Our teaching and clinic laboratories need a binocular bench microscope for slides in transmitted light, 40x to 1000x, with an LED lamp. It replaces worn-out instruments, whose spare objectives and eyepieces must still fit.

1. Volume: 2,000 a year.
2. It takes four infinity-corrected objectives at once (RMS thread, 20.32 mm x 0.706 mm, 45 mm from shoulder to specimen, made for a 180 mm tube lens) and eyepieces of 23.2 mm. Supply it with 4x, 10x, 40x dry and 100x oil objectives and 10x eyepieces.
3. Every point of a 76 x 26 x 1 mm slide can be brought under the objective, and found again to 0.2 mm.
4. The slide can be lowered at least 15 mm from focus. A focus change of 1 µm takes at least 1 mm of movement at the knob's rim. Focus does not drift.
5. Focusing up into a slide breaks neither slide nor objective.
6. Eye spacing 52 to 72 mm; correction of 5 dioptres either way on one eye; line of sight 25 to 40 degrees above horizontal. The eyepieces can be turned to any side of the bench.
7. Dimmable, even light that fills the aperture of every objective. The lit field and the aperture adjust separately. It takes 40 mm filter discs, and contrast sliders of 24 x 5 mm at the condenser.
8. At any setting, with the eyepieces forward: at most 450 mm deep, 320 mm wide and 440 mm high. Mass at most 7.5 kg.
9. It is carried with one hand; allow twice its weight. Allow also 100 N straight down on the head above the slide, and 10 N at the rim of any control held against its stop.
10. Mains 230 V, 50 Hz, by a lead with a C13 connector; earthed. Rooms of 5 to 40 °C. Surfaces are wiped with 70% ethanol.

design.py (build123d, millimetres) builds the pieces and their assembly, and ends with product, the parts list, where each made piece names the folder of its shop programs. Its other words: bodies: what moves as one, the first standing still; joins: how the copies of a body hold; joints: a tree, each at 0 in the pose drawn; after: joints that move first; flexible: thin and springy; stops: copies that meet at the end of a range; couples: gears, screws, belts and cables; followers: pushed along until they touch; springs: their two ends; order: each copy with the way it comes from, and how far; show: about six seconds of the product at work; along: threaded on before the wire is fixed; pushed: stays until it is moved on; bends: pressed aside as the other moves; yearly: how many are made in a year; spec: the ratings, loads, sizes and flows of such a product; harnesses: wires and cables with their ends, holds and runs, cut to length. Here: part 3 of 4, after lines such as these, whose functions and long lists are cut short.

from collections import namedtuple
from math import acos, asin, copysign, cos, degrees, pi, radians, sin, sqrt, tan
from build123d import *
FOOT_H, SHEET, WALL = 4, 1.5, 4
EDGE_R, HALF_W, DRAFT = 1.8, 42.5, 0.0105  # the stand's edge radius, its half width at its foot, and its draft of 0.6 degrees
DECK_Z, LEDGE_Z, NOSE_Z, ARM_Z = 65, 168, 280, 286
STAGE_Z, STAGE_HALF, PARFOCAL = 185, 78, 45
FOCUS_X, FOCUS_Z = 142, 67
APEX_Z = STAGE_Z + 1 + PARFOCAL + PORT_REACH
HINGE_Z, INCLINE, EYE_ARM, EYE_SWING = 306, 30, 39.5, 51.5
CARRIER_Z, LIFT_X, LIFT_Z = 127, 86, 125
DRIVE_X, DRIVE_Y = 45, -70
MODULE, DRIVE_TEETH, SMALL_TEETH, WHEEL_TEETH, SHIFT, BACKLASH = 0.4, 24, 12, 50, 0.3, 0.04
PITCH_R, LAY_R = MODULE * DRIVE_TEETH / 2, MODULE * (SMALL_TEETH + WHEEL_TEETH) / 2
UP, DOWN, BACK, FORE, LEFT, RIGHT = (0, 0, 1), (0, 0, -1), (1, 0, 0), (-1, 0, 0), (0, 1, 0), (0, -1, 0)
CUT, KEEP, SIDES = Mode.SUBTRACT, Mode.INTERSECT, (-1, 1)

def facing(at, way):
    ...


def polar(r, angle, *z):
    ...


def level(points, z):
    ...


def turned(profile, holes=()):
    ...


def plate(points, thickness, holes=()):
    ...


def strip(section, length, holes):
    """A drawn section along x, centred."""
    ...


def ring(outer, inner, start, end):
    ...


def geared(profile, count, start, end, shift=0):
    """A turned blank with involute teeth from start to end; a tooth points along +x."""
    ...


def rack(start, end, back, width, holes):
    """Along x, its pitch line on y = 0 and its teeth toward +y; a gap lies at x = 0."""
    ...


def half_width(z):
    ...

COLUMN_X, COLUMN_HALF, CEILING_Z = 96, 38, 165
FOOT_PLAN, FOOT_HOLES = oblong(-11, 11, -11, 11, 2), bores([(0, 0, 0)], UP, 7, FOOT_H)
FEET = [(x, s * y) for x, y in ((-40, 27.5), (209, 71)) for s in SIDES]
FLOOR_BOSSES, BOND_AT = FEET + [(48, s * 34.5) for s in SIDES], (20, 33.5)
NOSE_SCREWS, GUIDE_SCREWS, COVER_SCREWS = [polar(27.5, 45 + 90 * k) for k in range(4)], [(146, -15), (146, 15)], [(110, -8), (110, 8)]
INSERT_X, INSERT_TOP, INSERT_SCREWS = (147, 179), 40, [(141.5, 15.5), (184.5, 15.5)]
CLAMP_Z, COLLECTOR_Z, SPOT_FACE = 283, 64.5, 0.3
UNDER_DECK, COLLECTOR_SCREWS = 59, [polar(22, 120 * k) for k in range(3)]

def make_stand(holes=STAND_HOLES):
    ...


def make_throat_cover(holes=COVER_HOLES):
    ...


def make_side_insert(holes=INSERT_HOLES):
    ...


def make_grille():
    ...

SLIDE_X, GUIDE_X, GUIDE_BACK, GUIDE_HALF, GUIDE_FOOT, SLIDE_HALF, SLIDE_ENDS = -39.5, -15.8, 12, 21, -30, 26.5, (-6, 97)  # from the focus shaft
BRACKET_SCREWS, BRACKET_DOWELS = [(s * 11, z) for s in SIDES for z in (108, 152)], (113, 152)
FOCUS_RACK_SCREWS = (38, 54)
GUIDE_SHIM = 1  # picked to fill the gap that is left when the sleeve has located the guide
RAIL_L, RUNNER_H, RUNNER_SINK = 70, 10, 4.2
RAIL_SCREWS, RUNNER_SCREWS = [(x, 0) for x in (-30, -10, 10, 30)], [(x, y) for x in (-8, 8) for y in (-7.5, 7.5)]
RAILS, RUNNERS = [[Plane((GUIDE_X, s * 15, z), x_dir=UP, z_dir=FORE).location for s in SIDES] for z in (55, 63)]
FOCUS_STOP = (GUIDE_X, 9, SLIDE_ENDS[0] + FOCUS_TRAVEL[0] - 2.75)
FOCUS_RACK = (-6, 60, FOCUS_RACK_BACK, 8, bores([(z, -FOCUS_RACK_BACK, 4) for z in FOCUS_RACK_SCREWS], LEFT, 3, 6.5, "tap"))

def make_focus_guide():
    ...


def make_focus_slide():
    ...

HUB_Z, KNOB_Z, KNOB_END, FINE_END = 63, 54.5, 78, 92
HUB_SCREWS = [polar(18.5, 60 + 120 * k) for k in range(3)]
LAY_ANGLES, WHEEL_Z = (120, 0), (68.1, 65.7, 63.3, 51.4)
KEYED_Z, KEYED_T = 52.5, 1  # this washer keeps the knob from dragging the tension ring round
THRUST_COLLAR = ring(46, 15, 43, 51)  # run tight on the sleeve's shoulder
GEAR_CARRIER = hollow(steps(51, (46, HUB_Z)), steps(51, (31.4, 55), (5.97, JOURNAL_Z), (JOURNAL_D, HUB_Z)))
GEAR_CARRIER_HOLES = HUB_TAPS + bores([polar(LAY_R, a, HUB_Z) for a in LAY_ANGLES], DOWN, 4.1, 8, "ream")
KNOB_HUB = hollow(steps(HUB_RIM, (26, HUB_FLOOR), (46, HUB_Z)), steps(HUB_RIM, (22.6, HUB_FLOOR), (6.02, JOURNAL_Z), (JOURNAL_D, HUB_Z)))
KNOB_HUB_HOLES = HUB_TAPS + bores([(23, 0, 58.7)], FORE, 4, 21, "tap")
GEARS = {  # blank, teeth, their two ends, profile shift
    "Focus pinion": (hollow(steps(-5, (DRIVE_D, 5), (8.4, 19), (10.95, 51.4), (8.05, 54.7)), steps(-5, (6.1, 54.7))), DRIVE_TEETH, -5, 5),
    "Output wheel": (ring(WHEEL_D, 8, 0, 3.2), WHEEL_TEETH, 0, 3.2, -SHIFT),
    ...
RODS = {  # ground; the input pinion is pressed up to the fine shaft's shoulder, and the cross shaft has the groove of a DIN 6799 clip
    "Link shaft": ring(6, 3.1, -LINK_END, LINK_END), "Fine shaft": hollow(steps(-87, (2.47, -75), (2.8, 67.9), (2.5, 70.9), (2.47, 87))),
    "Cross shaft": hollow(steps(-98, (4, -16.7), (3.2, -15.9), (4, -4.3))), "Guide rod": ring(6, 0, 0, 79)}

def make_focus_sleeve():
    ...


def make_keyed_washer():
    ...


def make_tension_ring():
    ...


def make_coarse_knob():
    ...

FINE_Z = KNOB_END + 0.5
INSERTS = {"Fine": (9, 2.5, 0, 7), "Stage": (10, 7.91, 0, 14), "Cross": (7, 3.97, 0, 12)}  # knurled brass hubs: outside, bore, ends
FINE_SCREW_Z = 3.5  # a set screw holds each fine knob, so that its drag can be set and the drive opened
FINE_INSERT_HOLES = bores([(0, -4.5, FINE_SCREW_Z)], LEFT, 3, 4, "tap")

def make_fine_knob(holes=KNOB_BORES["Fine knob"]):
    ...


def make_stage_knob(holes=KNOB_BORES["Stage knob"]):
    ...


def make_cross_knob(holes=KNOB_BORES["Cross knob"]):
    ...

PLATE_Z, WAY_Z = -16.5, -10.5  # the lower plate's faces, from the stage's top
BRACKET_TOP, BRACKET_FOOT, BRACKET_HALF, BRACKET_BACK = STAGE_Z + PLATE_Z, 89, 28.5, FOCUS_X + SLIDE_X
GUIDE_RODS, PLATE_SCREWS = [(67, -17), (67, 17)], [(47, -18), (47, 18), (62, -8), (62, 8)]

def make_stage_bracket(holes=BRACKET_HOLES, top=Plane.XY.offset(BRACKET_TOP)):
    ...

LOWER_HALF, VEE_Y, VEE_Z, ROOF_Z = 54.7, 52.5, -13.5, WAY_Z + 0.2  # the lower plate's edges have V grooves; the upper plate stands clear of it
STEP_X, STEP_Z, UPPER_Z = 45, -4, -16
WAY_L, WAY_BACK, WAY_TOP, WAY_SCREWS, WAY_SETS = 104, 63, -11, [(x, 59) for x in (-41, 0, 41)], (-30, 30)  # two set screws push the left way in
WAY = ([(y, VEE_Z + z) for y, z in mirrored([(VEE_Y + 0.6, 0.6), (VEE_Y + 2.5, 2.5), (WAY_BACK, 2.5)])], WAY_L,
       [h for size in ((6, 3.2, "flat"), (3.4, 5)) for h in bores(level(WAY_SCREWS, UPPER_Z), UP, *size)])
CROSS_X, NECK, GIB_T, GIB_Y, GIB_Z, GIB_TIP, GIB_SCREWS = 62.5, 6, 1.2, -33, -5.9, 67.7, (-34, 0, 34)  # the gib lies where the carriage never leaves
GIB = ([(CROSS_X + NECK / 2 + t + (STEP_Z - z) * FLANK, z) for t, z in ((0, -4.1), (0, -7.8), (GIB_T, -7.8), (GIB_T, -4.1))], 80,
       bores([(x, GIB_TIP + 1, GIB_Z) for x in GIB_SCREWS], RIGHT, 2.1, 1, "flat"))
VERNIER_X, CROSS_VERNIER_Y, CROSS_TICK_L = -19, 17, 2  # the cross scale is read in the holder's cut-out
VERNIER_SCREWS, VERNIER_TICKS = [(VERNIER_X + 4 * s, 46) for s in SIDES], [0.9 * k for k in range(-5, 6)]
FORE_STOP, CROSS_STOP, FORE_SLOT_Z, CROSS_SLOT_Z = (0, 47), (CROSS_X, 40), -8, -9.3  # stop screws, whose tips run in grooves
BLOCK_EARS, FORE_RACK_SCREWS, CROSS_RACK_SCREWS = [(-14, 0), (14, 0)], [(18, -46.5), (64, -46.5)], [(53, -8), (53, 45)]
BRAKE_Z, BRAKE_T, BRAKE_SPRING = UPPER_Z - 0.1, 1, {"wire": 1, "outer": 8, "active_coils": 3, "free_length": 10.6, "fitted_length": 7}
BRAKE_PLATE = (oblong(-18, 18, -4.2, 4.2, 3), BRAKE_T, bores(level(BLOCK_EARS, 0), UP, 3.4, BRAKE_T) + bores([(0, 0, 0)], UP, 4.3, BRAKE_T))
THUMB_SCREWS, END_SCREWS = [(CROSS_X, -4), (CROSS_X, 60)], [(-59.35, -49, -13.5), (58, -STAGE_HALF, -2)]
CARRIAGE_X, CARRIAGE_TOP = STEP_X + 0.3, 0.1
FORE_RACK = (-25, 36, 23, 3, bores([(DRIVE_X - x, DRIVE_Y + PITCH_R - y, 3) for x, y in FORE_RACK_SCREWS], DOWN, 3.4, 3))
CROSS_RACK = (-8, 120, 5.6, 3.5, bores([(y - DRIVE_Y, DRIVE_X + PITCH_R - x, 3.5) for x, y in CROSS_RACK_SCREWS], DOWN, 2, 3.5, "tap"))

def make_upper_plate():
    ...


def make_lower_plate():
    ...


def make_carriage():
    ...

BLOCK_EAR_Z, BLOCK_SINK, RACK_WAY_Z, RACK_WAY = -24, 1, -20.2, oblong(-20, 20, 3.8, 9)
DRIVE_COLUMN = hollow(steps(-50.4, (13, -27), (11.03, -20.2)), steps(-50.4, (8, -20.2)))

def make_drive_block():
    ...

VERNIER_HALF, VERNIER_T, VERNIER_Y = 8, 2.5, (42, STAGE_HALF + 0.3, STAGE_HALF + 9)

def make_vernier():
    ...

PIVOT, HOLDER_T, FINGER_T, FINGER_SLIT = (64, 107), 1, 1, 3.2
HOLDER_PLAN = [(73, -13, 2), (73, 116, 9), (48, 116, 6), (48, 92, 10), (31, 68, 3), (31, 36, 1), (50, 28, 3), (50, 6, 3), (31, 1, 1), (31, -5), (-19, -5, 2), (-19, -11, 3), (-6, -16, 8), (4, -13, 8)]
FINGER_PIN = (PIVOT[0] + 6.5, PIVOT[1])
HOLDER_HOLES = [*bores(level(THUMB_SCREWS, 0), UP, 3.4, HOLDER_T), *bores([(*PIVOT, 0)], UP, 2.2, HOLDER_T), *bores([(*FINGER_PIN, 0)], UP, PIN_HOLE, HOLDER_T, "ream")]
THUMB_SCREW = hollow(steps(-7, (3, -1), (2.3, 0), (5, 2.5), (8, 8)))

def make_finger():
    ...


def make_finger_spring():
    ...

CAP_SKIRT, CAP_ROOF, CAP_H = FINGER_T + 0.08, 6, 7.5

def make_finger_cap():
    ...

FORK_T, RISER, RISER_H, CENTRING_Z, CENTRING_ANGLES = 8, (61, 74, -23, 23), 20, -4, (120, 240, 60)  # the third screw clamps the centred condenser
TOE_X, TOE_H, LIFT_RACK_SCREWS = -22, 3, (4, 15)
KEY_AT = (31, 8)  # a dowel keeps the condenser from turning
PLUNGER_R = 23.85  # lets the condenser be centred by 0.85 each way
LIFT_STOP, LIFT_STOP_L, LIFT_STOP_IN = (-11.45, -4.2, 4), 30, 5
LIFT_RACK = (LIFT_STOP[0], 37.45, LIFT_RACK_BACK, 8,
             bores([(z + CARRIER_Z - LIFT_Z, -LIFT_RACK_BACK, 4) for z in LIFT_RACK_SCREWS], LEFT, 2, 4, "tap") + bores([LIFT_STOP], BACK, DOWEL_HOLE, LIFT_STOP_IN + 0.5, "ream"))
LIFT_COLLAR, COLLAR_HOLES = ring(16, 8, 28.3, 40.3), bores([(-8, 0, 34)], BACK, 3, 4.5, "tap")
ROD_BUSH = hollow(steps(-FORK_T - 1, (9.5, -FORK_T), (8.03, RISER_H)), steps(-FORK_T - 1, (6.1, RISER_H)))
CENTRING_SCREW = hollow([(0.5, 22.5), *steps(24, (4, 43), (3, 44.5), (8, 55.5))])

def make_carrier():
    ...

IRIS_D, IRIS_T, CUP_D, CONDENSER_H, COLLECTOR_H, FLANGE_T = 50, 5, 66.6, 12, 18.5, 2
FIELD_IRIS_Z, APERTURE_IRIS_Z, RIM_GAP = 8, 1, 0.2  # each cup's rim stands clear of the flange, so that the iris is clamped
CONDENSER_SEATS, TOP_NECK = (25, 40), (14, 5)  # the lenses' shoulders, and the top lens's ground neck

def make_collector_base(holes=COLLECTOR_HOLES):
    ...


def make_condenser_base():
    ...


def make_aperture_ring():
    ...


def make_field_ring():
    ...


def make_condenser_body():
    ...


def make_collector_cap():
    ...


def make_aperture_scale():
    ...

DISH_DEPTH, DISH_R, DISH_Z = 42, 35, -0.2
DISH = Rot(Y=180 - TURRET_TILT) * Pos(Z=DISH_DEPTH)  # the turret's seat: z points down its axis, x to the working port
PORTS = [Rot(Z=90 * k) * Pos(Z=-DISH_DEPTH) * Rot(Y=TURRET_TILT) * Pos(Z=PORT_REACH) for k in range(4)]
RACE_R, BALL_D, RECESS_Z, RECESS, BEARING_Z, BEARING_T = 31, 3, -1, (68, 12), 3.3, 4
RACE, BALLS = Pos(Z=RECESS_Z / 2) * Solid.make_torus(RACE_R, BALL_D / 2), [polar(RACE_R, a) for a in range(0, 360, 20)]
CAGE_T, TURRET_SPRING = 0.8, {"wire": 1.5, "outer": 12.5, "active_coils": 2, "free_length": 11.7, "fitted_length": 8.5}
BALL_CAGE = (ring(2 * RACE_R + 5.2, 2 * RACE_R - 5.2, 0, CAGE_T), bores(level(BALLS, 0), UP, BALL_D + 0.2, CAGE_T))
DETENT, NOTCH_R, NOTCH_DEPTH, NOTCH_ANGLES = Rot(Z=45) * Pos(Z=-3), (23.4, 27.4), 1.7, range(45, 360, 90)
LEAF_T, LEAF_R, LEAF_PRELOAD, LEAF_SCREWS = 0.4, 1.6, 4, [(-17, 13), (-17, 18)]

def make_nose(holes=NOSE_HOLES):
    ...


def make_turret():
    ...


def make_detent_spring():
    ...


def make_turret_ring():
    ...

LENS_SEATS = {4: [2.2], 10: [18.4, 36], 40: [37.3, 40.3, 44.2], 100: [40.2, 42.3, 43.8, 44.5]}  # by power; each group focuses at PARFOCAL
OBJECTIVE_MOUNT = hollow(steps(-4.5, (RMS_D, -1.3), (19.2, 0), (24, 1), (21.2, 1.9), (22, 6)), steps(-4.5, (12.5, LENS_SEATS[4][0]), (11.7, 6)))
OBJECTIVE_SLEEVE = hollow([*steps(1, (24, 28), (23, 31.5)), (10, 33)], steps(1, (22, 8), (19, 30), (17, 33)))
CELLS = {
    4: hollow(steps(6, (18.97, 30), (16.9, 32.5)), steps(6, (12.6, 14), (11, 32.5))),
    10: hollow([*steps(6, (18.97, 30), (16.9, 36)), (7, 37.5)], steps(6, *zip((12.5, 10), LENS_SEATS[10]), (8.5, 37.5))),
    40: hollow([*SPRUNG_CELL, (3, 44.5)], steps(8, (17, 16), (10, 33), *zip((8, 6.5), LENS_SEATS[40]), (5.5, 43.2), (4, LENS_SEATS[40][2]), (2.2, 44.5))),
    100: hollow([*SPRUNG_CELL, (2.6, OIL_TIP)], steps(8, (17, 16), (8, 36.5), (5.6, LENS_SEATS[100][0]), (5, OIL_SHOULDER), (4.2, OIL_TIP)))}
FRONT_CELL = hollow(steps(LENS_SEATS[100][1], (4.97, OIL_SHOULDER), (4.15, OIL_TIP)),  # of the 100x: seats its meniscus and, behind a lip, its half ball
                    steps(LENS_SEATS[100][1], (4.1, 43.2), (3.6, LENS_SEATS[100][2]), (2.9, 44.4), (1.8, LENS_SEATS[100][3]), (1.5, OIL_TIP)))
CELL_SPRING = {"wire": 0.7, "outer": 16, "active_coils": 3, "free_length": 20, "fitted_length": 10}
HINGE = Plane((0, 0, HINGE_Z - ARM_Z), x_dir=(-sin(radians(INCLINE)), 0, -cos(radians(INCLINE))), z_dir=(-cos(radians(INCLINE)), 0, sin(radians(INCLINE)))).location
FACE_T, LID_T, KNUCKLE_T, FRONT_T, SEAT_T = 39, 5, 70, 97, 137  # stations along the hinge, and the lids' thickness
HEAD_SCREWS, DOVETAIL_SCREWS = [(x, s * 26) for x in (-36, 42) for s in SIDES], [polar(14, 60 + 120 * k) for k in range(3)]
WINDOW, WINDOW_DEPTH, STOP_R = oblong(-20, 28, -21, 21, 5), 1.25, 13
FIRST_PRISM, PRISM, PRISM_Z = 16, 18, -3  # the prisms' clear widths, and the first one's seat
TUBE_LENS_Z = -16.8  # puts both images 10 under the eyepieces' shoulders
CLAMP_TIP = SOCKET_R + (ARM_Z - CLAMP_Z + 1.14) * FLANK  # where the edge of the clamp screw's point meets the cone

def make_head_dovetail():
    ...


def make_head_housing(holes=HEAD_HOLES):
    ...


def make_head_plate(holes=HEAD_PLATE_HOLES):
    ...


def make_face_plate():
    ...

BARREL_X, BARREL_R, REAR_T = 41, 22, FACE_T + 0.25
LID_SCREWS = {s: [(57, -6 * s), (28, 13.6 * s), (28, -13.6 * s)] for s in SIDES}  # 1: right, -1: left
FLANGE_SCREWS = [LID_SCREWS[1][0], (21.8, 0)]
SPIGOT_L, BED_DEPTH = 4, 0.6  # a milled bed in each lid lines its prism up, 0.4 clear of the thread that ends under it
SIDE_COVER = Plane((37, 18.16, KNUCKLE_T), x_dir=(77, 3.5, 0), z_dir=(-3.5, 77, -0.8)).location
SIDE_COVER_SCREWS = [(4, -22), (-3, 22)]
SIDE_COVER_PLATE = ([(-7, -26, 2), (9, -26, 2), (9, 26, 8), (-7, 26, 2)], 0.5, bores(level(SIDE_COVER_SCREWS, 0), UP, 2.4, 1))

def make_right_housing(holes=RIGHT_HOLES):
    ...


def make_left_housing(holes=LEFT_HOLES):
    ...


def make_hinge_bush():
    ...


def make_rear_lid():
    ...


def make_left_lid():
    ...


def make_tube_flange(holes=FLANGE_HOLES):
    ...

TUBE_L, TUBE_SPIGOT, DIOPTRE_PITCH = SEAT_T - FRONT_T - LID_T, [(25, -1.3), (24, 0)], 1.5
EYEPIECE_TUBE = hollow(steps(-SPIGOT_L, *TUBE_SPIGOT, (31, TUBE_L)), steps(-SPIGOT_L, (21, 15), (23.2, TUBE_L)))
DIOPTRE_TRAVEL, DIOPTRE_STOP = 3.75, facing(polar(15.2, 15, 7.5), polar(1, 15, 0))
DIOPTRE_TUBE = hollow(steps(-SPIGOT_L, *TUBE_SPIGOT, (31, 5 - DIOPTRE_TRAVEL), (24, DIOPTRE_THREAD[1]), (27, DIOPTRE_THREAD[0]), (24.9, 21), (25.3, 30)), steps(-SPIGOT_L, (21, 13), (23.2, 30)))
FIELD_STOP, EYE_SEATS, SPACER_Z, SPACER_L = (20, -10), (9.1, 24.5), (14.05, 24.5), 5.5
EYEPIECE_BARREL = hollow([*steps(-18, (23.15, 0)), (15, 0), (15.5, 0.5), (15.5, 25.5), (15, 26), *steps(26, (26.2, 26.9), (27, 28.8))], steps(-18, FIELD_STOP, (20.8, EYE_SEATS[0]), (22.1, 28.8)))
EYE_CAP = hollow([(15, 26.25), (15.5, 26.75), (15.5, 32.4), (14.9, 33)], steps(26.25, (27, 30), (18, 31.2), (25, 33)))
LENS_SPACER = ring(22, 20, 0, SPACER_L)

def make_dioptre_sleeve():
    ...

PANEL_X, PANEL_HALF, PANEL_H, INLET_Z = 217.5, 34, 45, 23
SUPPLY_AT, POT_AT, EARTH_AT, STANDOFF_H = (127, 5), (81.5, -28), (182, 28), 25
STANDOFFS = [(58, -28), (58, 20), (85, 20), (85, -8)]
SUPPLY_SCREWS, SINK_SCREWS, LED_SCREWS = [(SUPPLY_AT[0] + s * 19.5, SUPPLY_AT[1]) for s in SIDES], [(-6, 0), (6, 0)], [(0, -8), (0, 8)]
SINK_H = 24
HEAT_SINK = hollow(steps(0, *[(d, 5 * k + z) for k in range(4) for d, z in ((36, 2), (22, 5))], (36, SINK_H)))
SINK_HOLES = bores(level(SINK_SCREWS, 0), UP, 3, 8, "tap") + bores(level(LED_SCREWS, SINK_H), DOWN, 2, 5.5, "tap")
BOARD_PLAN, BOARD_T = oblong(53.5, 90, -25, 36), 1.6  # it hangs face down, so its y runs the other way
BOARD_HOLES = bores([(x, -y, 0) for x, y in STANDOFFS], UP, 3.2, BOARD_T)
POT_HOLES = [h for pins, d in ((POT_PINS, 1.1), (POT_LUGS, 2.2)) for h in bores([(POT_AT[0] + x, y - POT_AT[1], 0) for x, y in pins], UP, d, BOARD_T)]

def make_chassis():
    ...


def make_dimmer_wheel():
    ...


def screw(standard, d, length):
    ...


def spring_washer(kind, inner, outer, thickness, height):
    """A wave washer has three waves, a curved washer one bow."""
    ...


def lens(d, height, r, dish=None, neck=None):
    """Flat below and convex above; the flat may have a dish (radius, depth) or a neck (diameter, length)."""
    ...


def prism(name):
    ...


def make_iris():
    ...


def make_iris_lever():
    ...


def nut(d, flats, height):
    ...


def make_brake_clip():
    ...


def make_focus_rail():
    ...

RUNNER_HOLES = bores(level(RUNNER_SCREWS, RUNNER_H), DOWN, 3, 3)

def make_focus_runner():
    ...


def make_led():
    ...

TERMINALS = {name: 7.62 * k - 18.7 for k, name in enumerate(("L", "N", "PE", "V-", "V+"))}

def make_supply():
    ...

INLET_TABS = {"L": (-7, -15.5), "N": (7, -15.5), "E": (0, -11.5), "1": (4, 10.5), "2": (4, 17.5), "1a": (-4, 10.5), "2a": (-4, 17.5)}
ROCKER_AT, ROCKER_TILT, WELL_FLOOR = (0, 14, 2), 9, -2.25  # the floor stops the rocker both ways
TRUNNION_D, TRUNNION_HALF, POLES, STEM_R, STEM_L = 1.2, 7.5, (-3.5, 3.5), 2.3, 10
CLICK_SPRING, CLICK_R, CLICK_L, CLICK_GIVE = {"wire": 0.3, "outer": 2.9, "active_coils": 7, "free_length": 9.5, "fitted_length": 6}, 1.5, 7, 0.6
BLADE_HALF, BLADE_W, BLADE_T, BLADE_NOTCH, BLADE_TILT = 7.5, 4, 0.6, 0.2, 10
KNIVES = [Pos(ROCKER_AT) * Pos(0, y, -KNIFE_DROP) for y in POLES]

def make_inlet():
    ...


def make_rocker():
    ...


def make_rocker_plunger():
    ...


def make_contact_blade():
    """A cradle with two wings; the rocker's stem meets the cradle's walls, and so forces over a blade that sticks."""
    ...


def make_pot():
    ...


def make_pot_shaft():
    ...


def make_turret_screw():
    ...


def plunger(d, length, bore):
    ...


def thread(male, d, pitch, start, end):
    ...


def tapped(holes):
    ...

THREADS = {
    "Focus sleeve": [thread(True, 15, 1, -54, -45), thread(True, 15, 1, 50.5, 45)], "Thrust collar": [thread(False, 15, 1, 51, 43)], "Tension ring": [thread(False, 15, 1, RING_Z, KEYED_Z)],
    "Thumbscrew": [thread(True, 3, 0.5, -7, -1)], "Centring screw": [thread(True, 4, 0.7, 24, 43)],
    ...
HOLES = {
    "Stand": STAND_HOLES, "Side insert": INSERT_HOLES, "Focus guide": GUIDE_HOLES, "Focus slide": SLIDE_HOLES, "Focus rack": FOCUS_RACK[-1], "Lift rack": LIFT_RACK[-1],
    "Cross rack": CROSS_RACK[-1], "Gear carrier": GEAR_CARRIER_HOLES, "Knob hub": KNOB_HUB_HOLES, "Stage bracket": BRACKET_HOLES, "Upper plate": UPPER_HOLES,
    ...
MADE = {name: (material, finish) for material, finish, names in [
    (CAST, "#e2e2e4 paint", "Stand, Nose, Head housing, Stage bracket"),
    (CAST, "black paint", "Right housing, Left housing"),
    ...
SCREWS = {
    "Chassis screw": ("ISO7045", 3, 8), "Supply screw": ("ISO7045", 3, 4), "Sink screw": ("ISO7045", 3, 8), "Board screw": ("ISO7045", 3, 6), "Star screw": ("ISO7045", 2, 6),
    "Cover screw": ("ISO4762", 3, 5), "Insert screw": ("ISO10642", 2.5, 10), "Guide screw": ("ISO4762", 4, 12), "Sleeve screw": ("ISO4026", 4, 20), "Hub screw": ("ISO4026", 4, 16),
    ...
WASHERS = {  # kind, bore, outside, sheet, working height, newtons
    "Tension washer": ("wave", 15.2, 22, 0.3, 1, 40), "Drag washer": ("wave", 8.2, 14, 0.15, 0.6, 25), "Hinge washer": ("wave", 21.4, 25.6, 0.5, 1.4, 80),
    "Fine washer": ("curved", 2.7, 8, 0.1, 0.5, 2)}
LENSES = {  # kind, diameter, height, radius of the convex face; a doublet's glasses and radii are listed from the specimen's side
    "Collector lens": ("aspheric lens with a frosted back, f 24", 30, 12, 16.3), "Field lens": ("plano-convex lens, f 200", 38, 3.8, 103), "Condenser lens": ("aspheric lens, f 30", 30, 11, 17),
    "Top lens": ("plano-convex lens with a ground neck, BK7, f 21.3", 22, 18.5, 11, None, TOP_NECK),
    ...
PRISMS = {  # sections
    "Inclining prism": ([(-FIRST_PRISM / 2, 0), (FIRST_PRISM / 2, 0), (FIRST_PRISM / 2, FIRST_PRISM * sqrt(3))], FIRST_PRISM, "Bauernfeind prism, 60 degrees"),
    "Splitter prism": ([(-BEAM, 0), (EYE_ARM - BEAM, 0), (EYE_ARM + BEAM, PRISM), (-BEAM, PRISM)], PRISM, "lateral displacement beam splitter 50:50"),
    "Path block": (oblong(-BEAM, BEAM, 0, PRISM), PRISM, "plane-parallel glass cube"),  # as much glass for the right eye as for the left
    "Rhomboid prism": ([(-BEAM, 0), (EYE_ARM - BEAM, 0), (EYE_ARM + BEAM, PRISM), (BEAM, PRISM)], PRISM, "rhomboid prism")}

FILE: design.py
# Places
FOCUS = Pos(FOCUS_X, 0, FOCUS_Z)
LEFT_END, RIGHT_END = FOCUS * Rot(X=-90), FOCUS * Rot(X=90)
LAYS = [LEFT_END * Rot(Z=a) * Pos(X=LAY_R) for a in LAY_ANGLES]
MESH = 180 / WHEEL_TEETH
UPRIGHT = Plane((-PITCH_R, -4, 0), x_dir=UP, z_dir=LEFT).location  # a rack in front of its pinion
STAGE, CARRIER, COLLECTOR, HEAD, APEX, CHASSIS = [Pos(Z=z) for z in (STAGE_Z, CARRIER_Z, COLLECTOR_Z, ARM_Z, APEX_Z, FOOT_H)]
LIFT, DRIVE, HOLDER, CONDENSER = Pos(LIFT_X, 0, LIFT_Z), STAGE * Pos(DRIVE_X, DRIVE_Y), STAGE * Pos(Z=CARRIAGE_TOP), CARRIER * Pos(Z=CONDENSER_H)
FINGER, FLIP, WAYS = HOLDER * Pos(*PIVOT, HOLDER_T), Rot(X=180), (STAGE * Rot(Z=180), STAGE)
FINE_HUBS, BRAKE = [end * Pos(Z=FINE_Z) for end in (RIGHT_END, LEFT_END)], DRIVE * Pos(Z=BRAKE_Z)
STAGE_KNOBS, CROSS_KNOB = (DRIVE * Pos(Z=-51) * FLIP, LIFT * Rot(X=-90) * Pos(Z=40.3)), DRIVE * Pos(Z=-81.3) * FLIP
IRISES = [COLLECTOR * Pos(Z=FIELD_IRIS_Z), CONDENSER * Pos(Z=APERTURE_IRIS_Z)]
SEAT = APEX * DISH
OBJECTIVES, PUSHER = [SEAT * port for port in PORTS], facing((PLUNGER_R, 0, CARRIER_Z + CENTRING_Z), FORE)
SEATS = {power: [port * Pos(Z=z) * FLIP for z in LENS_SEATS[power]] for power, port in zip((4, 100, 40, 10), OBJECTIVES)}
AXLE = HEAD * HINGE
RIGHT_ARM, LEFT_ARM = AXLE * Rot(Z=EYE_SWING), AXLE * Rot(Z=-EYE_SWING)
BUSHES = [AXLE * Pos(Z=REAR_T), AXLE * Pos(Z=KNUCKLE_T) * FLIP]
TUBES = [arm * Pos(EYE_ARM, 0, FRONT_T + LID_T) for arm in (RIGHT_ARM, LEFT_ARM)]
EYES = [tube * Pos(Z=TUBE_L) for tube in TUBES]
BOARD = CHASSIS * Pos(Z=STANDOFF_H + BOARD_T) * FLIP
POT, SUPPLY, LAMP = BOARD * Pos(POT_AT[0], -POT_AT[1], BOARD_T), CHASSIS * Pos(*SUPPLY_AT, SHEET), CHASSIS * Pos(Z=SHEET + SINK_H)
INLET, EARTH = CHASSIS * Pos(PANEL_X, 0, INLET_Z) * Rot(Y=90), CHASSIS * Pos(*EARTH_AT)
ROCKER = INLET * Pos(ROCKER_AT) * Rot(Y=-ROCKER_TILT)
STEMS, BLADES = [ROCKER * Pos(Y=y) * FLIP for y in POLES], [INLET * knife * Rot(Y=BLADE_TILT) for knife in KNIVES]
CLICKS = [stem * Pos(Z=CLICK_SPRING["fitted_length"]) for stem in STEMS]


def screws(name, places, way=UP, frame=Pos()):
    one = screw(*SCREWS[name])
    return [frame * facing(at, way) * one for at in places]


def lenses(name, *places):
    return [place * lens(*LENSES[name][1:]) for place in places]


def washers(name, *places):
    return [place * spring_washer(*WASHERS[name][:5]) for place in places]


def copies(piece, places):
    return [place * piece for place in places]


def rod(outer, inner, start, end):
    return turned(ring(outer, inner, start, end))


def coil(wire, outer, fitted_length, **_):
    return rod(outer, outer - 2 * wire, 0, fitted_length)


def spot(place, *at):
    return (place * Pos(*at)).position


if __name__ == "__main__":
    assembly = Compound(children=[
        make_stand(),  # Stand-1
        make_throat_cover(),  # Throat cover-1
        *screws("Cover screw", level(COVER_SCREWS, LEDGE_Z + 2.2)),  # Cover screw
        Pos(sum(INSERT_X) / 2, -HALF_W, FOOT_H) * Rot(X=90 - degrees(DRAFT)) * make_side_insert(),  # Side insert-1
        *screws("Insert screw", [(x, -half_width(z), z) for x, z in INSERT_SCREWS], RIGHT),  # Insert screw
        Pos(Z=DECK_Z) * Rot(Y=-degrees(DRAFT)) * Pos(X=76) * make_grille(),  # Grille-1

        FOCUS * make_focus_guide(),  # Focus guide-1
        *copies(rod(8, 4.1, -GUIDE_SHIM, 0), map(Pos, level(GUIDE_SCREWS, CEILING_Z + SPOT_FACE))),  # Guide shim
        *copies(make_focus_rail(), [FOCUS * rail for rail in RAILS]),  # Focus rail
        *[s for rail in RAILS for s in screws("Rail screw", level(RAIL_SCREWS, 3), UP, FOCUS * rail)],  # Rail screw
        *copies(make_focus_runner(), [FOCUS * runner for runner in RUNNERS]),  # Focus runner
        *[s for runner in RUNNERS for s in screws("Runner screw", level(RUNNER_SCREWS, GUIDE_X - SLIDE_X - RUNNER_SINK), UP, FOCUS * runner)],  # Runner screw
        *screws("Guide screw", level(GUIDE_SCREWS, LEDGE_Z + 0.2)),  # Guide screw
        *screws("Sleeve screw", [(0, -14, -27.98)], DOWN, FOCUS),  # Sleeve screw
        *screws("Focus stop", [FOCUS_STOP], FORE, FOCUS),  # Focus stop
        FOCUS * make_focus_slide(),  # Focus slide-1
        FOCUS * UPRIGHT * rack(*FOCUS_RACK),  # Focus rack-1
        *screws("Focus rack screw", [(SLIDE_X + 8.5, 0, z) for z in FOCUS_RACK_SCREWS], FORE, FOCUS),  # Focus rack screw
        LEFT_END * make_focus_sleeve(),  # Focus sleeve-1
        LEFT_END * turned(THRUST_COLLAR),  # Thrust collar-1
        LEFT_END * geared(*GEARS["Focus pinion"]),  # Focus pinion-1
        LEFT_END * Pos(Z=WHEEL_Z[3]) * Rot(Z=MESH) * geared(*GEARS["Output wheel"]),  # Output wheel-1
        LEFT_END * turned(RODS["Link shaft"]),  # Link shaft-1
        LEFT_END * turned(GEAR_CARRIER, GEAR_CARRIER_HOLES),  # Gear carrier-1
        LEFT_END * turned(RODS["Fine shaft"]),  # Fine shaft-1
        LEFT_END * geared(*GEARS["Input pinion"]),  # Input pinion-1
        LAYS[0] * geared(*GEARS["First lay pinion"]),  # First lay pinion-1
        LEFT_END * geared(*GEARS["Middle pinion"]),  # Middle pinion-1
        LAYS[1] * geared(*GEARS["Last lay pinion"]),  # Last lay pinion-1
        *copies(geared(*GEARS["Reduction wheel"]), [p * Pos(Z=z) * Rot(Z=MESH) for p, z in zip((LAYS[0], LAYS[0] * Pos(X=-LAY_R), LAYS[1]), WHEEL_Z)]),  # Reduction wheel
        RIGHT_END * make_tension_ring(),  # Tension ring-1
        RIGHT_END * Pos(Z=KEYED_Z) * make_keyed_washer(),  # Keyed washer-1
        *washers("Tension washer", RIGHT_END * Pos(Z=KEYED_Z + KEYED_T)),  # Tension washer
        RIGHT_END * turned(KNOB_HUB, KNOB_HUB_HOLES),  # Knob hub-1
        *screws("Hub screw", [(19, 0, 58.7)], BACK, RIGHT_END),  # Hub screw
        *copies(make_coarse_knob(), (RIGHT_END, LEFT_END)),  # Coarse knob
        *[s for end in (RIGHT_END, LEFT_END) for s in screws("Knob screw", level(HUB_SCREWS, KNOB_END), UP, end)],  # Knob screw
        *washers("Fine washer", RIGHT_END * Pos(Z=KNOB_END)),  # Fine washer
        LEFT_END * Pos(Z=KNOB_END) * rod(6, 2.7, 0, 0.5),  # Thrust washer-1
        *copies(turned(ring(*INSERTS["Fine"]), FINE_INSERT_HOLES), FINE_HUBS),  # Fine insert
        *[s for hub in FINE_HUBS for s in screws("Fine screw", [(0, -7.24, FINE_SCREW_Z)], RIGHT, hub)],  # Fine screw
        *copies(make_fine_knob(), (RIGHT_END, LEFT_END)),  # Fine knob

        make_stage_bracket(),  # Stage bracket-1
        *screws("Bracket screw", [(BRACKET_BACK - 4, y, z) for y, z in BRACKET_SCREWS], FORE),  # Bracket screw
        *copies(rod(3, 0, 0, 10), [facing((BRACKET_BACK - 4, 0, z), BACK) for z in BRACKET_DOWELS] + [CARRIER * Pos(*KEY_AT, -FORK_T - 0.2)]),  # Dowel
        *copies(turned(RODS["Guide rod"]), map(Pos, level(GUIDE_RODS, BRACKET_FOOT))),  # Guide rod
        *screws("Rod screw", [(x - 7, y, 92) for x, y in GUIDE_RODS], FORE),  # Rod screw
        LIFT * Rot(X=-90) * geared(*GEARS["Lift pinion"]),  # Lift pinion-1
        *washers("Drag washer", DRIVE * Pos(Z=-51), LIFT * Rot(X=-90) * Pos(Z=27.7)),  # Drag washer
        *copies(rod(*INSERTS["Stage"]), STAGE_KNOBS),  # Stage insert
        *copies(make_stage_knob(), STAGE_KNOBS),  # Stage knob
        LIFT * Rot(X=-90) * turned(LIFT_COLLAR, COLLAR_HOLES),  # Lift collar-1
        *screws("Collar screw", [(-7.98, 0, 34)], FORE, LIFT * Rot(X=-90)),  # Collar screw
        STAGE * make_lower_plate(),  # Lower plate-1
        *screws("Plate screw", level(PLATE_SCREWS, WAY_Z - 0.22), UP, STAGE),  # Plate screw
        DRIVE * Pos(0, PITCH_R, PLATE_Z - 3) * Rot(Z=180) * rack(*FORE_RACK),  # Fore rack-1
        *screws("Fore rack screw", level(FORE_RACK_SCREWS, PLATE_Z - 3), DOWN, STAGE),  # Fore rack screw
        *screws("Fore stop", [(*FORE_STOP, PLATE_Z)], DOWN, STAGE),  # Fore stop
        STAGE * make_upper_plate(),  # Upper plate-1
        *copies(strip(*WAY), WAYS),  # Way
        *[s for way in WAYS for s in screws("Way screw", level(WAY_SCREWS, UPPER_Z + 3.2), DOWN, way)],  # Way screw
        *screws("Way set screw", [(x, WAY_BACK + 12, VEE_Z) for x in WAY_SETS], LEFT, STAGE),  # Way set screw
        STAGE * Pos(Y=GIB_Y) * Rot(Z=-90) * strip(*GIB),  # Gib-1
        *screws("Gib screw", [(GIB_TIP + 3, GIB_Y + y, GIB_Z) for y in GIB_SCREWS], BACK, STAGE),  # Gib screw
        STAGE * Pos(X=VERNIER_X) * make_vernier(),  # Vernier-1

        *screws("Vernier screw", level(VERNIER_SCREWS, PLATE_Z - VERNIER_T), DOWN, STAGE),  # Vernier screw
        STAGE * make_carriage(),  # Carriage-1
        DRIVE * Pos(PITCH_R, 0, STEP_Z - 3.5) * Rot(Z=90) * rack(*CROSS_RACK),  # Cross rack-1
        *screws("Cross rack screw", level(CROSS_RACK_SCREWS, -2.2), UP, HOLDER),  # Cross rack screw
        *screws("Cross stop", [(*CROSS_STOP, -1)], UP, STAGE),  # Cross stop
        *screws("End screw", END_SCREWS[:1], FORE, STAGE) + screws("End screw", END_SCREWS[1:], RIGHT, STAGE),  # End screw
        DRIVE * make_drive_block(),  # Drive block-1
        *screws("Block screw", level(BLOCK_EARS, BLOCK_EAR_Z + BLOCK_SINK), DOWN, DRIVE),  # Block screw
        DRIVE * turned(DRIVE_COLUMN),  # Drive column-1
        DRIVE * geared(*GEARS["Fore pinion"]),  # Fore pinion-1
        DRIVE * geared(*GEARS["Cross pinion"]),  # Cross pinion-1
        DRIVE * turned(RODS["Cross shaft"]),  # Cross shaft-1
        BRAKE * plate(*BRAKE_PLATE),  # Brake plate-1
        BRAKE * Pos(Z=-0.6) * make_brake_clip(),  # Brake clip-1
        BRAKE * Pos(Z=BRAKE_T) * rod(8, 4.1, 0, 0.5),  # Brake washer-1
        BRAKE * Pos(Z=BRAKE_T + 0.5) * coil(**BRAKE_SPRING),  # Brake spring-1
        CROSS_KNOB * rod(*INSERTS["Cross"]),  # Cross insert-1
        CROSS_KNOB * make_cross_knob(),  # Cross knob-1
        HOLDER * plate(HOLDER_PLAN, HOLDER_T, HOLDER_HOLES),  # Slide holder-1
        *copies(turned(THUMB_SCREW), [HOLDER * Pos(at) for at in level(THUMB_SCREWS, HOLDER_T)]),  # Thumbscrew
        FINGER * Pos(Z=0.03) * make_finger(),  # Finger-1
        FINGER * Pos(Z=2.1) * make_finger_spring(),  # Finger spring-1
        FINGER * make_finger_cap(),  # Finger cap-1
        *screws("Pivot screw", [(0, 0, CAP_H - 0.36)], UP, FINGER),  # Pivot screw
        HOLDER * Pos(*PIVOT, -1.6) * nut(2, 4, 1.6),  # Pivot nut-1
        *copies(rod(2, 0, 0, 4), (HOLDER * Pos(FINGER_PIN), RIGHT_ARM * Pos(STOP_R, 0, FACE_T - 1), RIGHT_ARM * Pos(-STOP_R, 0, KNUCKLE_T - 2.5))),  # Stop pin

        CARRIER * make_carrier(),  # Carrier-1
        *copies(turned(ROD_BUSH), map(Pos, level(GUIDE_RODS, CARRIER_Z))),  # Rod bush
        LIFT * UPRIGHT * rack(*LIFT_RACK),  # Lift rack-1
        LIFT * UPRIGHT * facing(LIFT_STOP, FORE) * Pos(Z=-LIFT_STOP_IN) * rod(3, 0, 0, LIFT_STOP_L),  # Lift stop-1
        *screws("Lift rack screw", [(RISER[0], 0, z) for z in LIFT_RACK_SCREWS], FORE, CARRIER),  # Lift rack screw
        *copies(turned(CENTRING_SCREW), [CARRIER * facing((0, 0, CENTRING_Z), polar(1, a, 0)) for a in CENTRING_ANGLES]),  # Centring screw
        PUSHER * plunger(5, 18, 2.45),  # Plunger-1
        PUSHER * Pos(Z=-5) * lens(2.4, 6.45, 1.2),  # Plunger pin-1
        CARRIER * make_condenser_base(),  # Condenser base-1
        CARRIER * Pos(Z=FLANGE_T + 0.05) * make_aperture_ring(),  # Aperture ring-1
        CONDENSER * make_condenser_body(),  # Condenser body-1
        CONDENSER * Pos(Z=1.5) * Rot(Z=180) * make_aperture_scale(),  # Aperture scale-1
        *lenses("Condenser lens", CONDENSER * Pos(Z=CONDENSER_SEATS[0]) * FLIP),  # Condenser lens
        *lenses("Top lens", CONDENSER * Pos(Z=CONDENSER_SEATS[1] + TOP_NECK[1]) * FLIP),  # Top lens
        COLLECTOR * make_collector_base(),  # Collector base-1
        *screws("Collector screw", level(COLLECTOR_SCREWS, UNDER_DECK), DOWN),  # Collector screw
        COLLECTOR * Pos(Z=2.25) * make_field_ring(),  # Field ring-1
        COLLECTOR * Pos(Z=COLLECTOR_H) * make_collector_cap(),  # Collector cap-1
        *lenses("Collector lens", COLLECTOR * Pos(Z=-5.5)),  # Collector lens
        *lenses("Field lens", COLLECTOR * Pos(Z=COLLECTOR_H + 7)),  # Field lens
        *copies(make_iris(), IRISES),  # Iris
        *copies(make_iris_lever(), IRISES),  # Iris lever

        APEX * make_nose(),  # Nose-1
        *screws("Nose screw", level(NOSE_SCREWS, ARM_Z - 3.2)),  # Nose screw
        SEAT * make_turret(),  # Turret-1
        SEAT * Pos(Z=2) * make_turret_ring(),  # Turret ring-1
        SEAT * Pos(Z=DISH_Z) * make_turret_screw(),  # Turret screw-1
        SEAT * Pos(Z=BEARING_Z) * rod(14, 8, 0, BEARING_T),  # Turret bearing-1
        SEAT * Pos(Z=BEARING_Z + BEARING_T) * coil(**TURRET_SPRING),  # Turret spring-1
        *copies(Sphere(BALL_D / 2), [SEAT * Pos(at) for at in level(BALLS, RECESS_Z / 2)]),  # Turret ball
        SEAT * Pos(Z=-CAGE_T) * turned(*BALL_CAGE),  # Ball cage-1
        SEAT * DETENT * make_detent_spring(),  # Detent spring-1
        *screws("Detent screw", level(LEAF_SCREWS, LEAF_T), UP, SEAT * DETENT),  # Detent screw
        *copies(turned(OBJECTIVE_MOUNT), OBJECTIVES),  # Objective mount
        *copies(turned(OBJECTIVE_SLEEVE), OBJECTIVES),  # Objective sleeve
        OBJECTIVES[0] * turned(CELLS[4]),  # Lens cell 4x-1
        OBJECTIVES[3] * turned(CELLS[10]),  # Lens cell 10x-1
        OBJECTIVES[2] * turned(CELLS[40]),  # Lens cell 40x-1
        OBJECTIVES[1] * turned(CELLS[100]),  # Lens cell 100x-1
        OBJECTIVES[1] * turned(FRONT_CELL),  # Front cell-1
        *copies(coil(**CELL_SPRING), [OBJECTIVES[k] * Pos(Z=6) for k in (2, 1)]),  # Objective spring
        *lenses("Weak doublet", *SEATS[4], SEATS[10][0]),  # Weak doublet
        *lenses("Medium doublet", SEATS[10][1]),  # Medium doublet
        *lenses("Dry back doublet", SEATS[40][0]),  # Dry back doublet
        *lenses("Dry doublet", SEATS[40][1]),  # Dry doublet
        *lenses("Dry front lens", SEATS[40][2]),  # Dry front lens
        *lenses("Oil back doublet", SEATS[100][0]),  # Oil back doublet
        *lenses("Oil doublet", SEATS[100][1]),  # Oil doublet
        *lenses("Oil meniscus", SEATS[100][2]),  # Oil meniscus
        *lenses("Oil front lens", SEATS[100][3]),  # Oil front lens

        HEAD * make_head_housing(),  # Head housing-1
        HEAD * make_head_plate(),  # Head plate-1
        *screws("Head screw", level(HEAD_SCREWS, 0.04), DOWN, HEAD),  # Head screw
        HEAD * make_head_dovetail(),  # Head dovetail-1
        *screws("Dovetail screw", level(DOVETAIL_SCREWS, 3), UP, HEAD),  # Dovetail screw
        *screws("Clamp screw", [(0, -CLAMP_TIP - 20, CLAMP_Z)], RIGHT),  # Clamp screw
        *lenses("Tube lens", HEAD * Pos(Z=TUBE_LENS_Z) * FLIP),  # Tube lens
        HEAD * Pos(Z=PRISM_Z) * prism("Inclining prism"),  # Inclining prism-1
        AXLE * Pos(Z=REAR_T - SHEET) * make_face_plate(),  # Face plate-1
        *copies(make_hinge_bush(), BUSHES),  # Hinge bush
        *washers("Hinge washer", *[bush * Pos(Z=-5.4) for bush in BUSHES]),  # Hinge washer
        RIGHT_ARM * make_right_housing(),  # Right housing-1
        RIGHT_ARM * Pos(Z=REAR_T) * make_rear_lid(),  # Rear lid-1
        *screws("Rear lid screw", level(LID_SCREWS[1], REAR_T + 0.11), DOWN, RIGHT_ARM),  # Rear lid screw
        RIGHT_ARM * Pos(Z=REAR_T + LID_T - BED_DEPTH) * prism("Splitter prism"),  # Splitter prism-1
        RIGHT_ARM * Pos(EYE_ARM, 0, REAR_T + LID_T - BED_DEPTH + PRISM) * prism("Path block"),  # Path block-1
        RIGHT_ARM * Pos(Z=FRONT_T) * make_tube_flange(),  # Tube flange-1
        LEFT_ARM * make_left_housing(),  # Left housing-1
        LEFT_ARM * Pos(Z=FRONT_T) * make_left_lid(),  # Left lid-1
        LEFT_ARM * Pos(Z=FRONT_T + BED_DEPTH - PRISM) * prism("Rhomboid prism"),  # Rhomboid prism-1
        *[s for arm, places in ((RIGHT_ARM, FLANGE_SCREWS), (LEFT_ARM, LID_SCREWS[-1])) for s in screws("Lid screw", level(places, FRONT_T + LID_T), UP, arm)],  # Lid screw
        LEFT_ARM * SIDE_COVER * plate(*SIDE_COVER_PLATE),  # Side cover-1
        *screws("Side screw", level(SIDE_COVER_SCREWS, 0.5), UP, LEFT_ARM * SIDE_COVER),  # Side screw
        TUBES[0] * turned(EYEPIECE_TUBE),  # Eyepiece tube-1
        TUBES[1] * turned(DIOPTRE_TUBE),  # Dioptre tube-1
        TUBES[1] * make_dioptre_sleeve(),  # Dioptre sleeve-1
        *screws("Dioptre stop", [(0, 0, -0.05)], UP, TUBES[1] * DIOPTRE_STOP),  # Dioptre stop
        *copies(turned(EYEPIECE_BARREL), EYES),  # Eyepiece barrel
        *copies(turned(EYE_CAP), EYES),  # Eye cap
        *copies(turned(LENS_SPACER), [eye * Pos(Z=z) for eye in EYES for z in SPACER_Z]),  # Lens spacer
        *lenses("Eye lens", *[eye * p for eye in EYES for p in (Pos(Z=EYE_SEATS[0]), Pos(Z=EYE_SEATS[1]) * FLIP)]),  # Eye lens

        CHASSIS * make_chassis(),  # Chassis-1
        *screws("Chassis screw", level(FLOOR_BOSSES, FOOT_H), DOWN),  # Chassis screw
        *copies(plate(FOOT_PLAN, FOOT_H, FOOT_HOLES), map(Pos, FEET)),  # Foot
        CHASSIS * Pos(Z=SHEET) * turned(HEAT_SINK, SINK_HOLES),  # Heat sink-1
        *screws("Sink screw", level(SINK_SCREWS, FOOT_H), DOWN),  # Sink screw
        LAMP * make_led(),  # LED-1
        *screws("Star screw", level(LED_SCREWS, 1.6), UP, LAMP),  # Star screw
        SUPPLY * make_supply(),  # Power supply-1
        *copies(rod(7, 3.2, 0, 0.5), map(Pos, level(SUPPLY_SCREWS, FOOT_H - 0.5))),  # Supply washer
        *screws("Supply screw", level(SUPPLY_SCREWS, FOOT_H - 0.5), DOWN),  # Supply screw
        INLET * make_inlet(),  # Inlet-1
        ROCKER * make_rocker(),  # Rocker-1
        *copies(coil(**CLICK_SPRING), STEMS),  # Rocker spring
        *copies(make_rocker_plunger(), CLICKS),  # Rocker plunger
        *copies(make_contact_blade(), BLADES),  # Contact blade
        EARTH * rod(4, 0, 0, 10),  # Earth stud-1
        EARTH * Pos(Z=SHEET + 0.8) * rod(7.6, 4.1, 0, 0.9),  # Earth washer-1
        EARTH * Pos(Z=SHEET + 1.7) * nut(4, 7, 3.2),  # Earth nut-1
        CHASSIS * Pos(*BOND_AT, -0.8) * rod(8, 4.3, 0, 0.8),  # Bonding washer-1
        *screws("Bonding screw", [(*BOND_AT, -0.8)], DOWN, CHASSIS),  # Bonding screw
        *copies(rod(4.2, 3, 0, STANDOFF_H), map(Pos, level(STANDOFFS, FOOT_H))),  # Standoff
        BOARD * plate(BOARD_PLAN, BOARD_T, BOARD_HOLES + POT_HOLES),  # Driver board-1
        *screws("Board screw", level(STANDOFFS, STANDOFF_H + BOARD_T), UP, CHASSIS),  # Board screw
        POT * make_pot(),  # Potentiometer-1
        POT * make_pot_shaft(),  # Potentiometer shaft-1
        CHASSIS * Pos(*POT_AT, 2) * Rot(Z=180) * make_dimmer_wheel(),  # Dimmer wheel-1
    ])


def named(text):
    """Copies from a list such as 'Nose, Nose screw 1-4, Drag washer 2'."""
    names = []
    for item in text.split(", "):
        name, _, numbers = item.rpartition(" ") if item[-1].isdigit() else (item, "", "1")
        ends = [int(n) for n in numbers.split("-")]
        names += [item] if item[0] == "@" else [f"{name}-{k}" for k in range(ends[0], ends[-1] + 1)]
    return names


def joined(how, *groups):
    """Joins the first copy of each group to the others."""
    return [[other, first, how] for first, *others in map(named, groups) for other in others]


def joint(name, kind, on, place, span=None, held=None, **more):
    return {"name": name, "type": kind, "on": on, "moves": name, "at": place.position, "axis": Plane(place).z_dir, **({"range": span} if span else {}), **({"holds_by": named(held)} if held else {}), **more}


def put(way, travel, *items):
    return [{"put": named(item), "from": Plane(way).z_dir if isinstance(way, Location) else way, "travel": travel} for item in items]


def aside(shift, text, moves):
    return [{**move, "aside": {copy: shift for copy in named(text)}} for move in moves]


def group(name, first, *others):
    return {"group": name, "steps": [{"put": named(first)}, *sum(others, [])]}


def bought(name, material, finish, **more):
    return {"bought": name, "material": material, "finish": finish, **more}


def act(name, moves, grip, at, by, *curve):
    return {"act": name, "joint": moves, "from": curve[0][0], "to": curve[-1][0], "grip": named(grip)[0], "at": at, "hold": "Stand-1", "by": by, "curve": curve, "source": "worked"}


def wire_end(copy, by, out, pins):
    return {"on": copy, "by": by, "at": sum(pins.values(), Vector()) / len(pins), "out": out, "pins": pins}


def tabs(*names):
    return wire_end("Inlet-1", "spade 4.8", FORE, {name: spot(INLET, *INLET_TABS[name], -28) for name in names})


def terminals(*names):
    return wire_end("Power supply-1", "screw", BACK, {name: spot(SUPPLY, 29.25, TERMINALS[name], 13.5) for name in names})


IRIS_UNIT, POT_UNIT = "iris diaphragm 1.5 to 30 mm, 12 blades, 50 x 5, with lever", "PCB potentiometer 9 mm, 10k linear, M7 bush, D shaft 15"
INLET_UNIT = "IEC appliance inlet with switch and fuse, C14, 10 A, snap-in, 1.5 mm, with a 5 x 20 fuse T 500 mA; in each pole a compression spring, wire 0.3, outer 2.9, free length 9.5, 0.65 N/mm"
RAIL_UNIT, PLUNGER_UNIT = "profile rail and carriage miniature 9, long, 70 long, 2.55 kN, preloaded", "slotted spring plunger M5 x 18 with locking patch, 2.3 stroke, 6 to 20 N"
RACK_RATIO, STAGE_RATIO, DIOPTRE_TURN = radians(PITCH_R), -SMALL_TEETH / WHEEL_TEETH, 360 * DIOPTRE_TRAVEL / DIOPTRE_PITCH
BODIES = {
    "frame": "Stand",
    "coarse": "Link shaft, Gear carrier, Knob hub, Hub screw, Coarse knob 1-2, Knob screw 1-6",
    "fine": "Fine shaft, Input pinion, Fine insert 1-2, Fine knob 1-2, Fine screw 1-2, Fine washer, Thrust washer",
    "first lay": "First lay pinion, Reduction wheel 1", "middle": "Middle pinion, Reduction wheel 2", "last lay": "Last lay pinion, Reduction wheel 3",
    "pinion": "Focus pinion, Output wheel", "tension": "Tension ring", "keyed": "Keyed washer",
    "focus": "Focus slide, Focus runner 1-2, Runner screw 1-8, Focus rack, Focus rack screw 1-2, Stage bracket, Bracket screw 1-4, Dowel 1-2, Guide rod 1-2, Rod screw 1-2, "
             "Drag washer 2, Lower plate, Plate screw 1-4, Fore rack, Fore rack screw 1-2, Fore stop, End screw 1, Vernier, Vernier screw 1-2",
    "fore": "Upper plate, Way 1-2, Way screw 1-6, Way set screw 1-2, Gib, Gib screw 1-3, Brake plate, Drive block, Block screw 1-2, Drive column, Drag washer 1",
    "fore knob": "Fore pinion, Stage insert 1, Stage knob 1", "cross knob": "Cross pinion, Cross shaft, Cross insert, Cross knob, Brake clip, Brake washer, Brake spring",
    "cross": "Carriage, Cross rack, Cross rack screw 1-2, Cross stop, End screw 2, Slide holder, Thumbscrew 1-2, Finger cap, Pivot screw, Pivot nut, Stop pin 1, Finger spring",
    "finger": "Finger", "lift knob": "Lift pinion, Lift collar, Collar screw, Stage insert 2, Stage knob 2",
    "lift": "Carrier, Rod bush 1-2, Lift rack, Lift rack screw 1-2, Lift stop, Dowel 3, Centring screw 1-3, Plunger, Plunger pin, "
            "Condenser base, Condenser body, Aperture scale, Condenser lens, Top lens, Iris 2",
    "aperture": "Aperture ring, Iris lever 2", "field": "Field ring, Iris lever 1",
    "turret": "Turret, Turret ring, Objective mount 1-4, Objective sleeve 1-4, Lens cell 4x, Lens cell 10x, Weak doublet 1-2, Medium doublet, Objective spring 1-2",
    "dry front": "Lens cell 40x, Dry back doublet, Dry doublet, Dry front lens", "oil front": "Lens cell 100x, Oil back doublet, Oil doublet, Front cell, Oil meniscus, Oil front lens",
    "clamp": "Clamp screw", "head": "Head housing, Head plate, Head screw 1-4, Head dovetail, Dovetail screw 1-3, Tube lens, Inclining prism, Face plate",
    "right arm": "Right housing, Rear lid, Rear lid screw 1-3, Splitter prism, Path block, Hinge bush 1-2, Hinge washer 1-2, Stop pin 2-3, Tube flange, Lid screw 1-2, Eyepiece tube",
    "left arm": "Left housing, Left lid, Lid screw 3-5, Rhomboid prism, Side cover, Side screw 1-2, Dioptre tube", "dioptre": "Dioptre sleeve, Dioptre stop",
    "right eyepiece": "Eyepiece barrel 1, Eye cap 1, Lens spacer 1-2, Eye lens 1-2", "left eyepiece": "Eyepiece barrel 2, Eye cap 2, Lens spacer 3-4, Eye lens 3-4",
    "dimmer": "Potentiometer shaft, Dimmer wheel", "switch": "Rocker, Rocker spring 1-2",
    "plunger 1": "Rocker plunger 1", "plunger 2": "Rocker plunger 2", "blade 1": "Contact blade 1", "blade 2": "Contact blade 2"}

product = {
    "name": "Binocular compound microscope",
    "yearly": 2000,
    "pieces": {
        **{name: {"folder": name.lower().replace(" ", "_"), "material": material, "finish": finish, **({"flexible": True} if name in ("Finger spring", "Detent spring") else {}),
                  "threads": THREADS.get(name, []) + tapped(h for h in HOLES.get(name, []) if h.kind == "tap")}
           for name, (material, finish) in MADE.items()},
        **{name: {"bought": f"{standard} M{d}x{length}", "finish": "stainless steel"} for name, (standard, d, length) in SCREWS.items()},
        **{name: bought(f"{kind} spring washer {a} x {b} x {t}, {force} N", "spring steel", "bright steel", flexible=True) for name, (kind, a, b, t, _, force) in WASHERS.items()},
        **{name: bought(f"{kind} mm, {d} mm across, coated", "glass", "clear glass") for name, (kind, d, *_) in LENSES.items()},
        **{name: bought(f"{kind}, {width} mm", "glass", "clear glass") for name, (_, width, kind) in PRISMS.items()},
        "Stop pin": {"bought": "ISO2338 2x4"}, "Standoff": {"bought": "STANDOFF M3x25"}, "Earth stud": {"bought": "STUD M4x10"}, "Earth nut": {"bought": "ISO4032 M4"},
        "Supply washer": {"bought": "ISO7089 M3"},  # keeps the screw to 2 inside the supply
        "Earth washer": bought("spring lock washer M4, DIN 127 B, 4.1 x 7.6 x 0.9", "spring steel", "zinc steel"),
        "Bonding washer": bought("serrated lock washer M4, DIN 6798 A, 4.3 x 8", "spring steel", "zinc steel"),  # its screw does nothing but earth the stand, by a bare thread
        "Dowel": {"bought": "ISO2338 3x10"}, "Lift stop": {"bought": "ISO2338 3x30"}, "Pivot nut": {"bought": "ISO4032 M2"}, "Turret ball": {"bought": "BALL 3"},
        "Thrust washer": {"bought": "ISO7089 M2.5"}, "Brake clip": {"bought": "DIN6799 3.2"},
        "Guide shim": bought("shim ring DIN 988 4x8x1", "steel", "bright steel"), "Brake washer": bought("shim ring DIN 988 4x8x0.5", "steel", "bright steel"),
        "Focus rail": bought(RAIL_UNIT, "bearing steel", "ground steel", grams=27), "Focus runner": bought(RAIL_UNIT, "bearing steel", "ground steel", grams=26, threads=tapped(RUNNER_HOLES)),
        "Turret screw": bought("shoulder screw 8 x 16, M6, ISO 7379, 12.9", "steel", "blackened steel", threads=[thread(True, 6, 1, 0, -11)]),
        "Turret bearing": bought("thrust ball bearing F8-14M, 8 x 14 x 4", "bearing steel", "ground steel"),
        "Plunger": bought(PLUNGER_UNIT, "mild steel", "blackened steel", threads=[thread(True, 5, 0.8, -18, 0)]),
        "Plunger pin": bought(PLUNGER_UNIT, "hardened steel", "hardened steel"),
        "Iris": bought(IRIS_UNIT, "aluminium", "#1b1b1c paint", grams=12), "Iris lever": bought(IRIS_UNIT, "steel", "blackened steel", grams=8),
        "LED": bought("white LED 3 W, 3.2 V 750 mA, 5700 K, on a 20 mm aluminium star", "aluminium", "white plastic", grams=2),
        "Power supply": bought("enclosed power supply 5 V 15 W, 3 A, 62.5 x 51 x 28", "aluminium", "aluminium", grams=130,
                               threads=[{"male": False, "d": 3, "pitch": 0.5, "from": (s * 19.5, 0, 0), "to": (s * 19.5, 0, 3.5)} for s in SIDES]),
        "Inlet": bought(INLET_UNIT, "pa6", "black plastic", grams=26), "Rocker": bought(INLET_UNIT, "pc", "red plastic", grams=1.5),
        "Rocker spring": bought(INLET_UNIT, "spring steel", "bright steel"), "Rocker plunger": bought(INLET_UNIT, "pa6", "white plastic"), "Contact blade": bought(INLET_UNIT, "brass", "silver"),
        "Potentiometer": bought(POT_UNIT, "zinc steel", "zinc steel", grams=3.4), "Potentiometer shaft": bought(POT_UNIT, "aluminium", "aluminium", grams=1.1)},
    "bodies": {body: named(text) for body, text in BODIES.items()},
    "joins": [  # set screws, the pivot nut, hinge bushes and the thrust collar also take thread-locking compound
        *joined("press", "Focus pinion, Output wheel", "Link shaft, Gear carrier", "Fine shaft, Input pinion", "Fine insert 1, Fine knob 1", "Fine insert 2, Fine knob 2", "First lay pinion, Reduction wheel 1",
                "Middle pinion, Reduction wheel 2", "Last lay pinion, Reduction wheel 3", "Stage insert 2, Lift pinion, Stage knob 2", "Stage insert 1, Fore pinion, Stage knob 1",
                "Cross shaft, Cross pinion, Cross insert", "Cross insert, Cross knob", "Stage bracket, Dowel 1-2", "Lift rack, Lift stop",
                "Drive block, Drive column", "Carrier, Rod bush 1-2, Dowel 3", "Slide holder, Stop pin 1", "Rear lid, Stop pin 2", "Right housing, Stop pin 3", "Chassis, Standoff 1-4, Earth stud",
                "Potentiometer shaft, Dimmer wheel"),  # the wheel is a push fit: the flat drives it and the chassis keeps it on
        *joined("glue", "Stand, Grille", "Chassis, Foot 1-4", "Condenser body, Aperture scale, Condenser lens, Top lens", "Collector base, Collector lens",
                "Collector cap, Field lens", "Turret, Turret ring", "Objective mount 1, Weak doublet 1", "Lens cell 10x, Weak doublet 2, Medium doublet",
                BODIES["dry front"], "Lens cell 100x, Oil back doublet, Oil doublet, Front cell", "Front cell, Oil meniscus, Oil front lens",
                "Head dovetail, Tube lens, Inclining prism", "Head housing, Face plate", "Splitter prism, Rear lid, Path block", "Left lid, Rhomboid prism"),
        *joined("solder", "Driver board, Potentiometer"), *joined("snap", "Chassis, Inlet")],
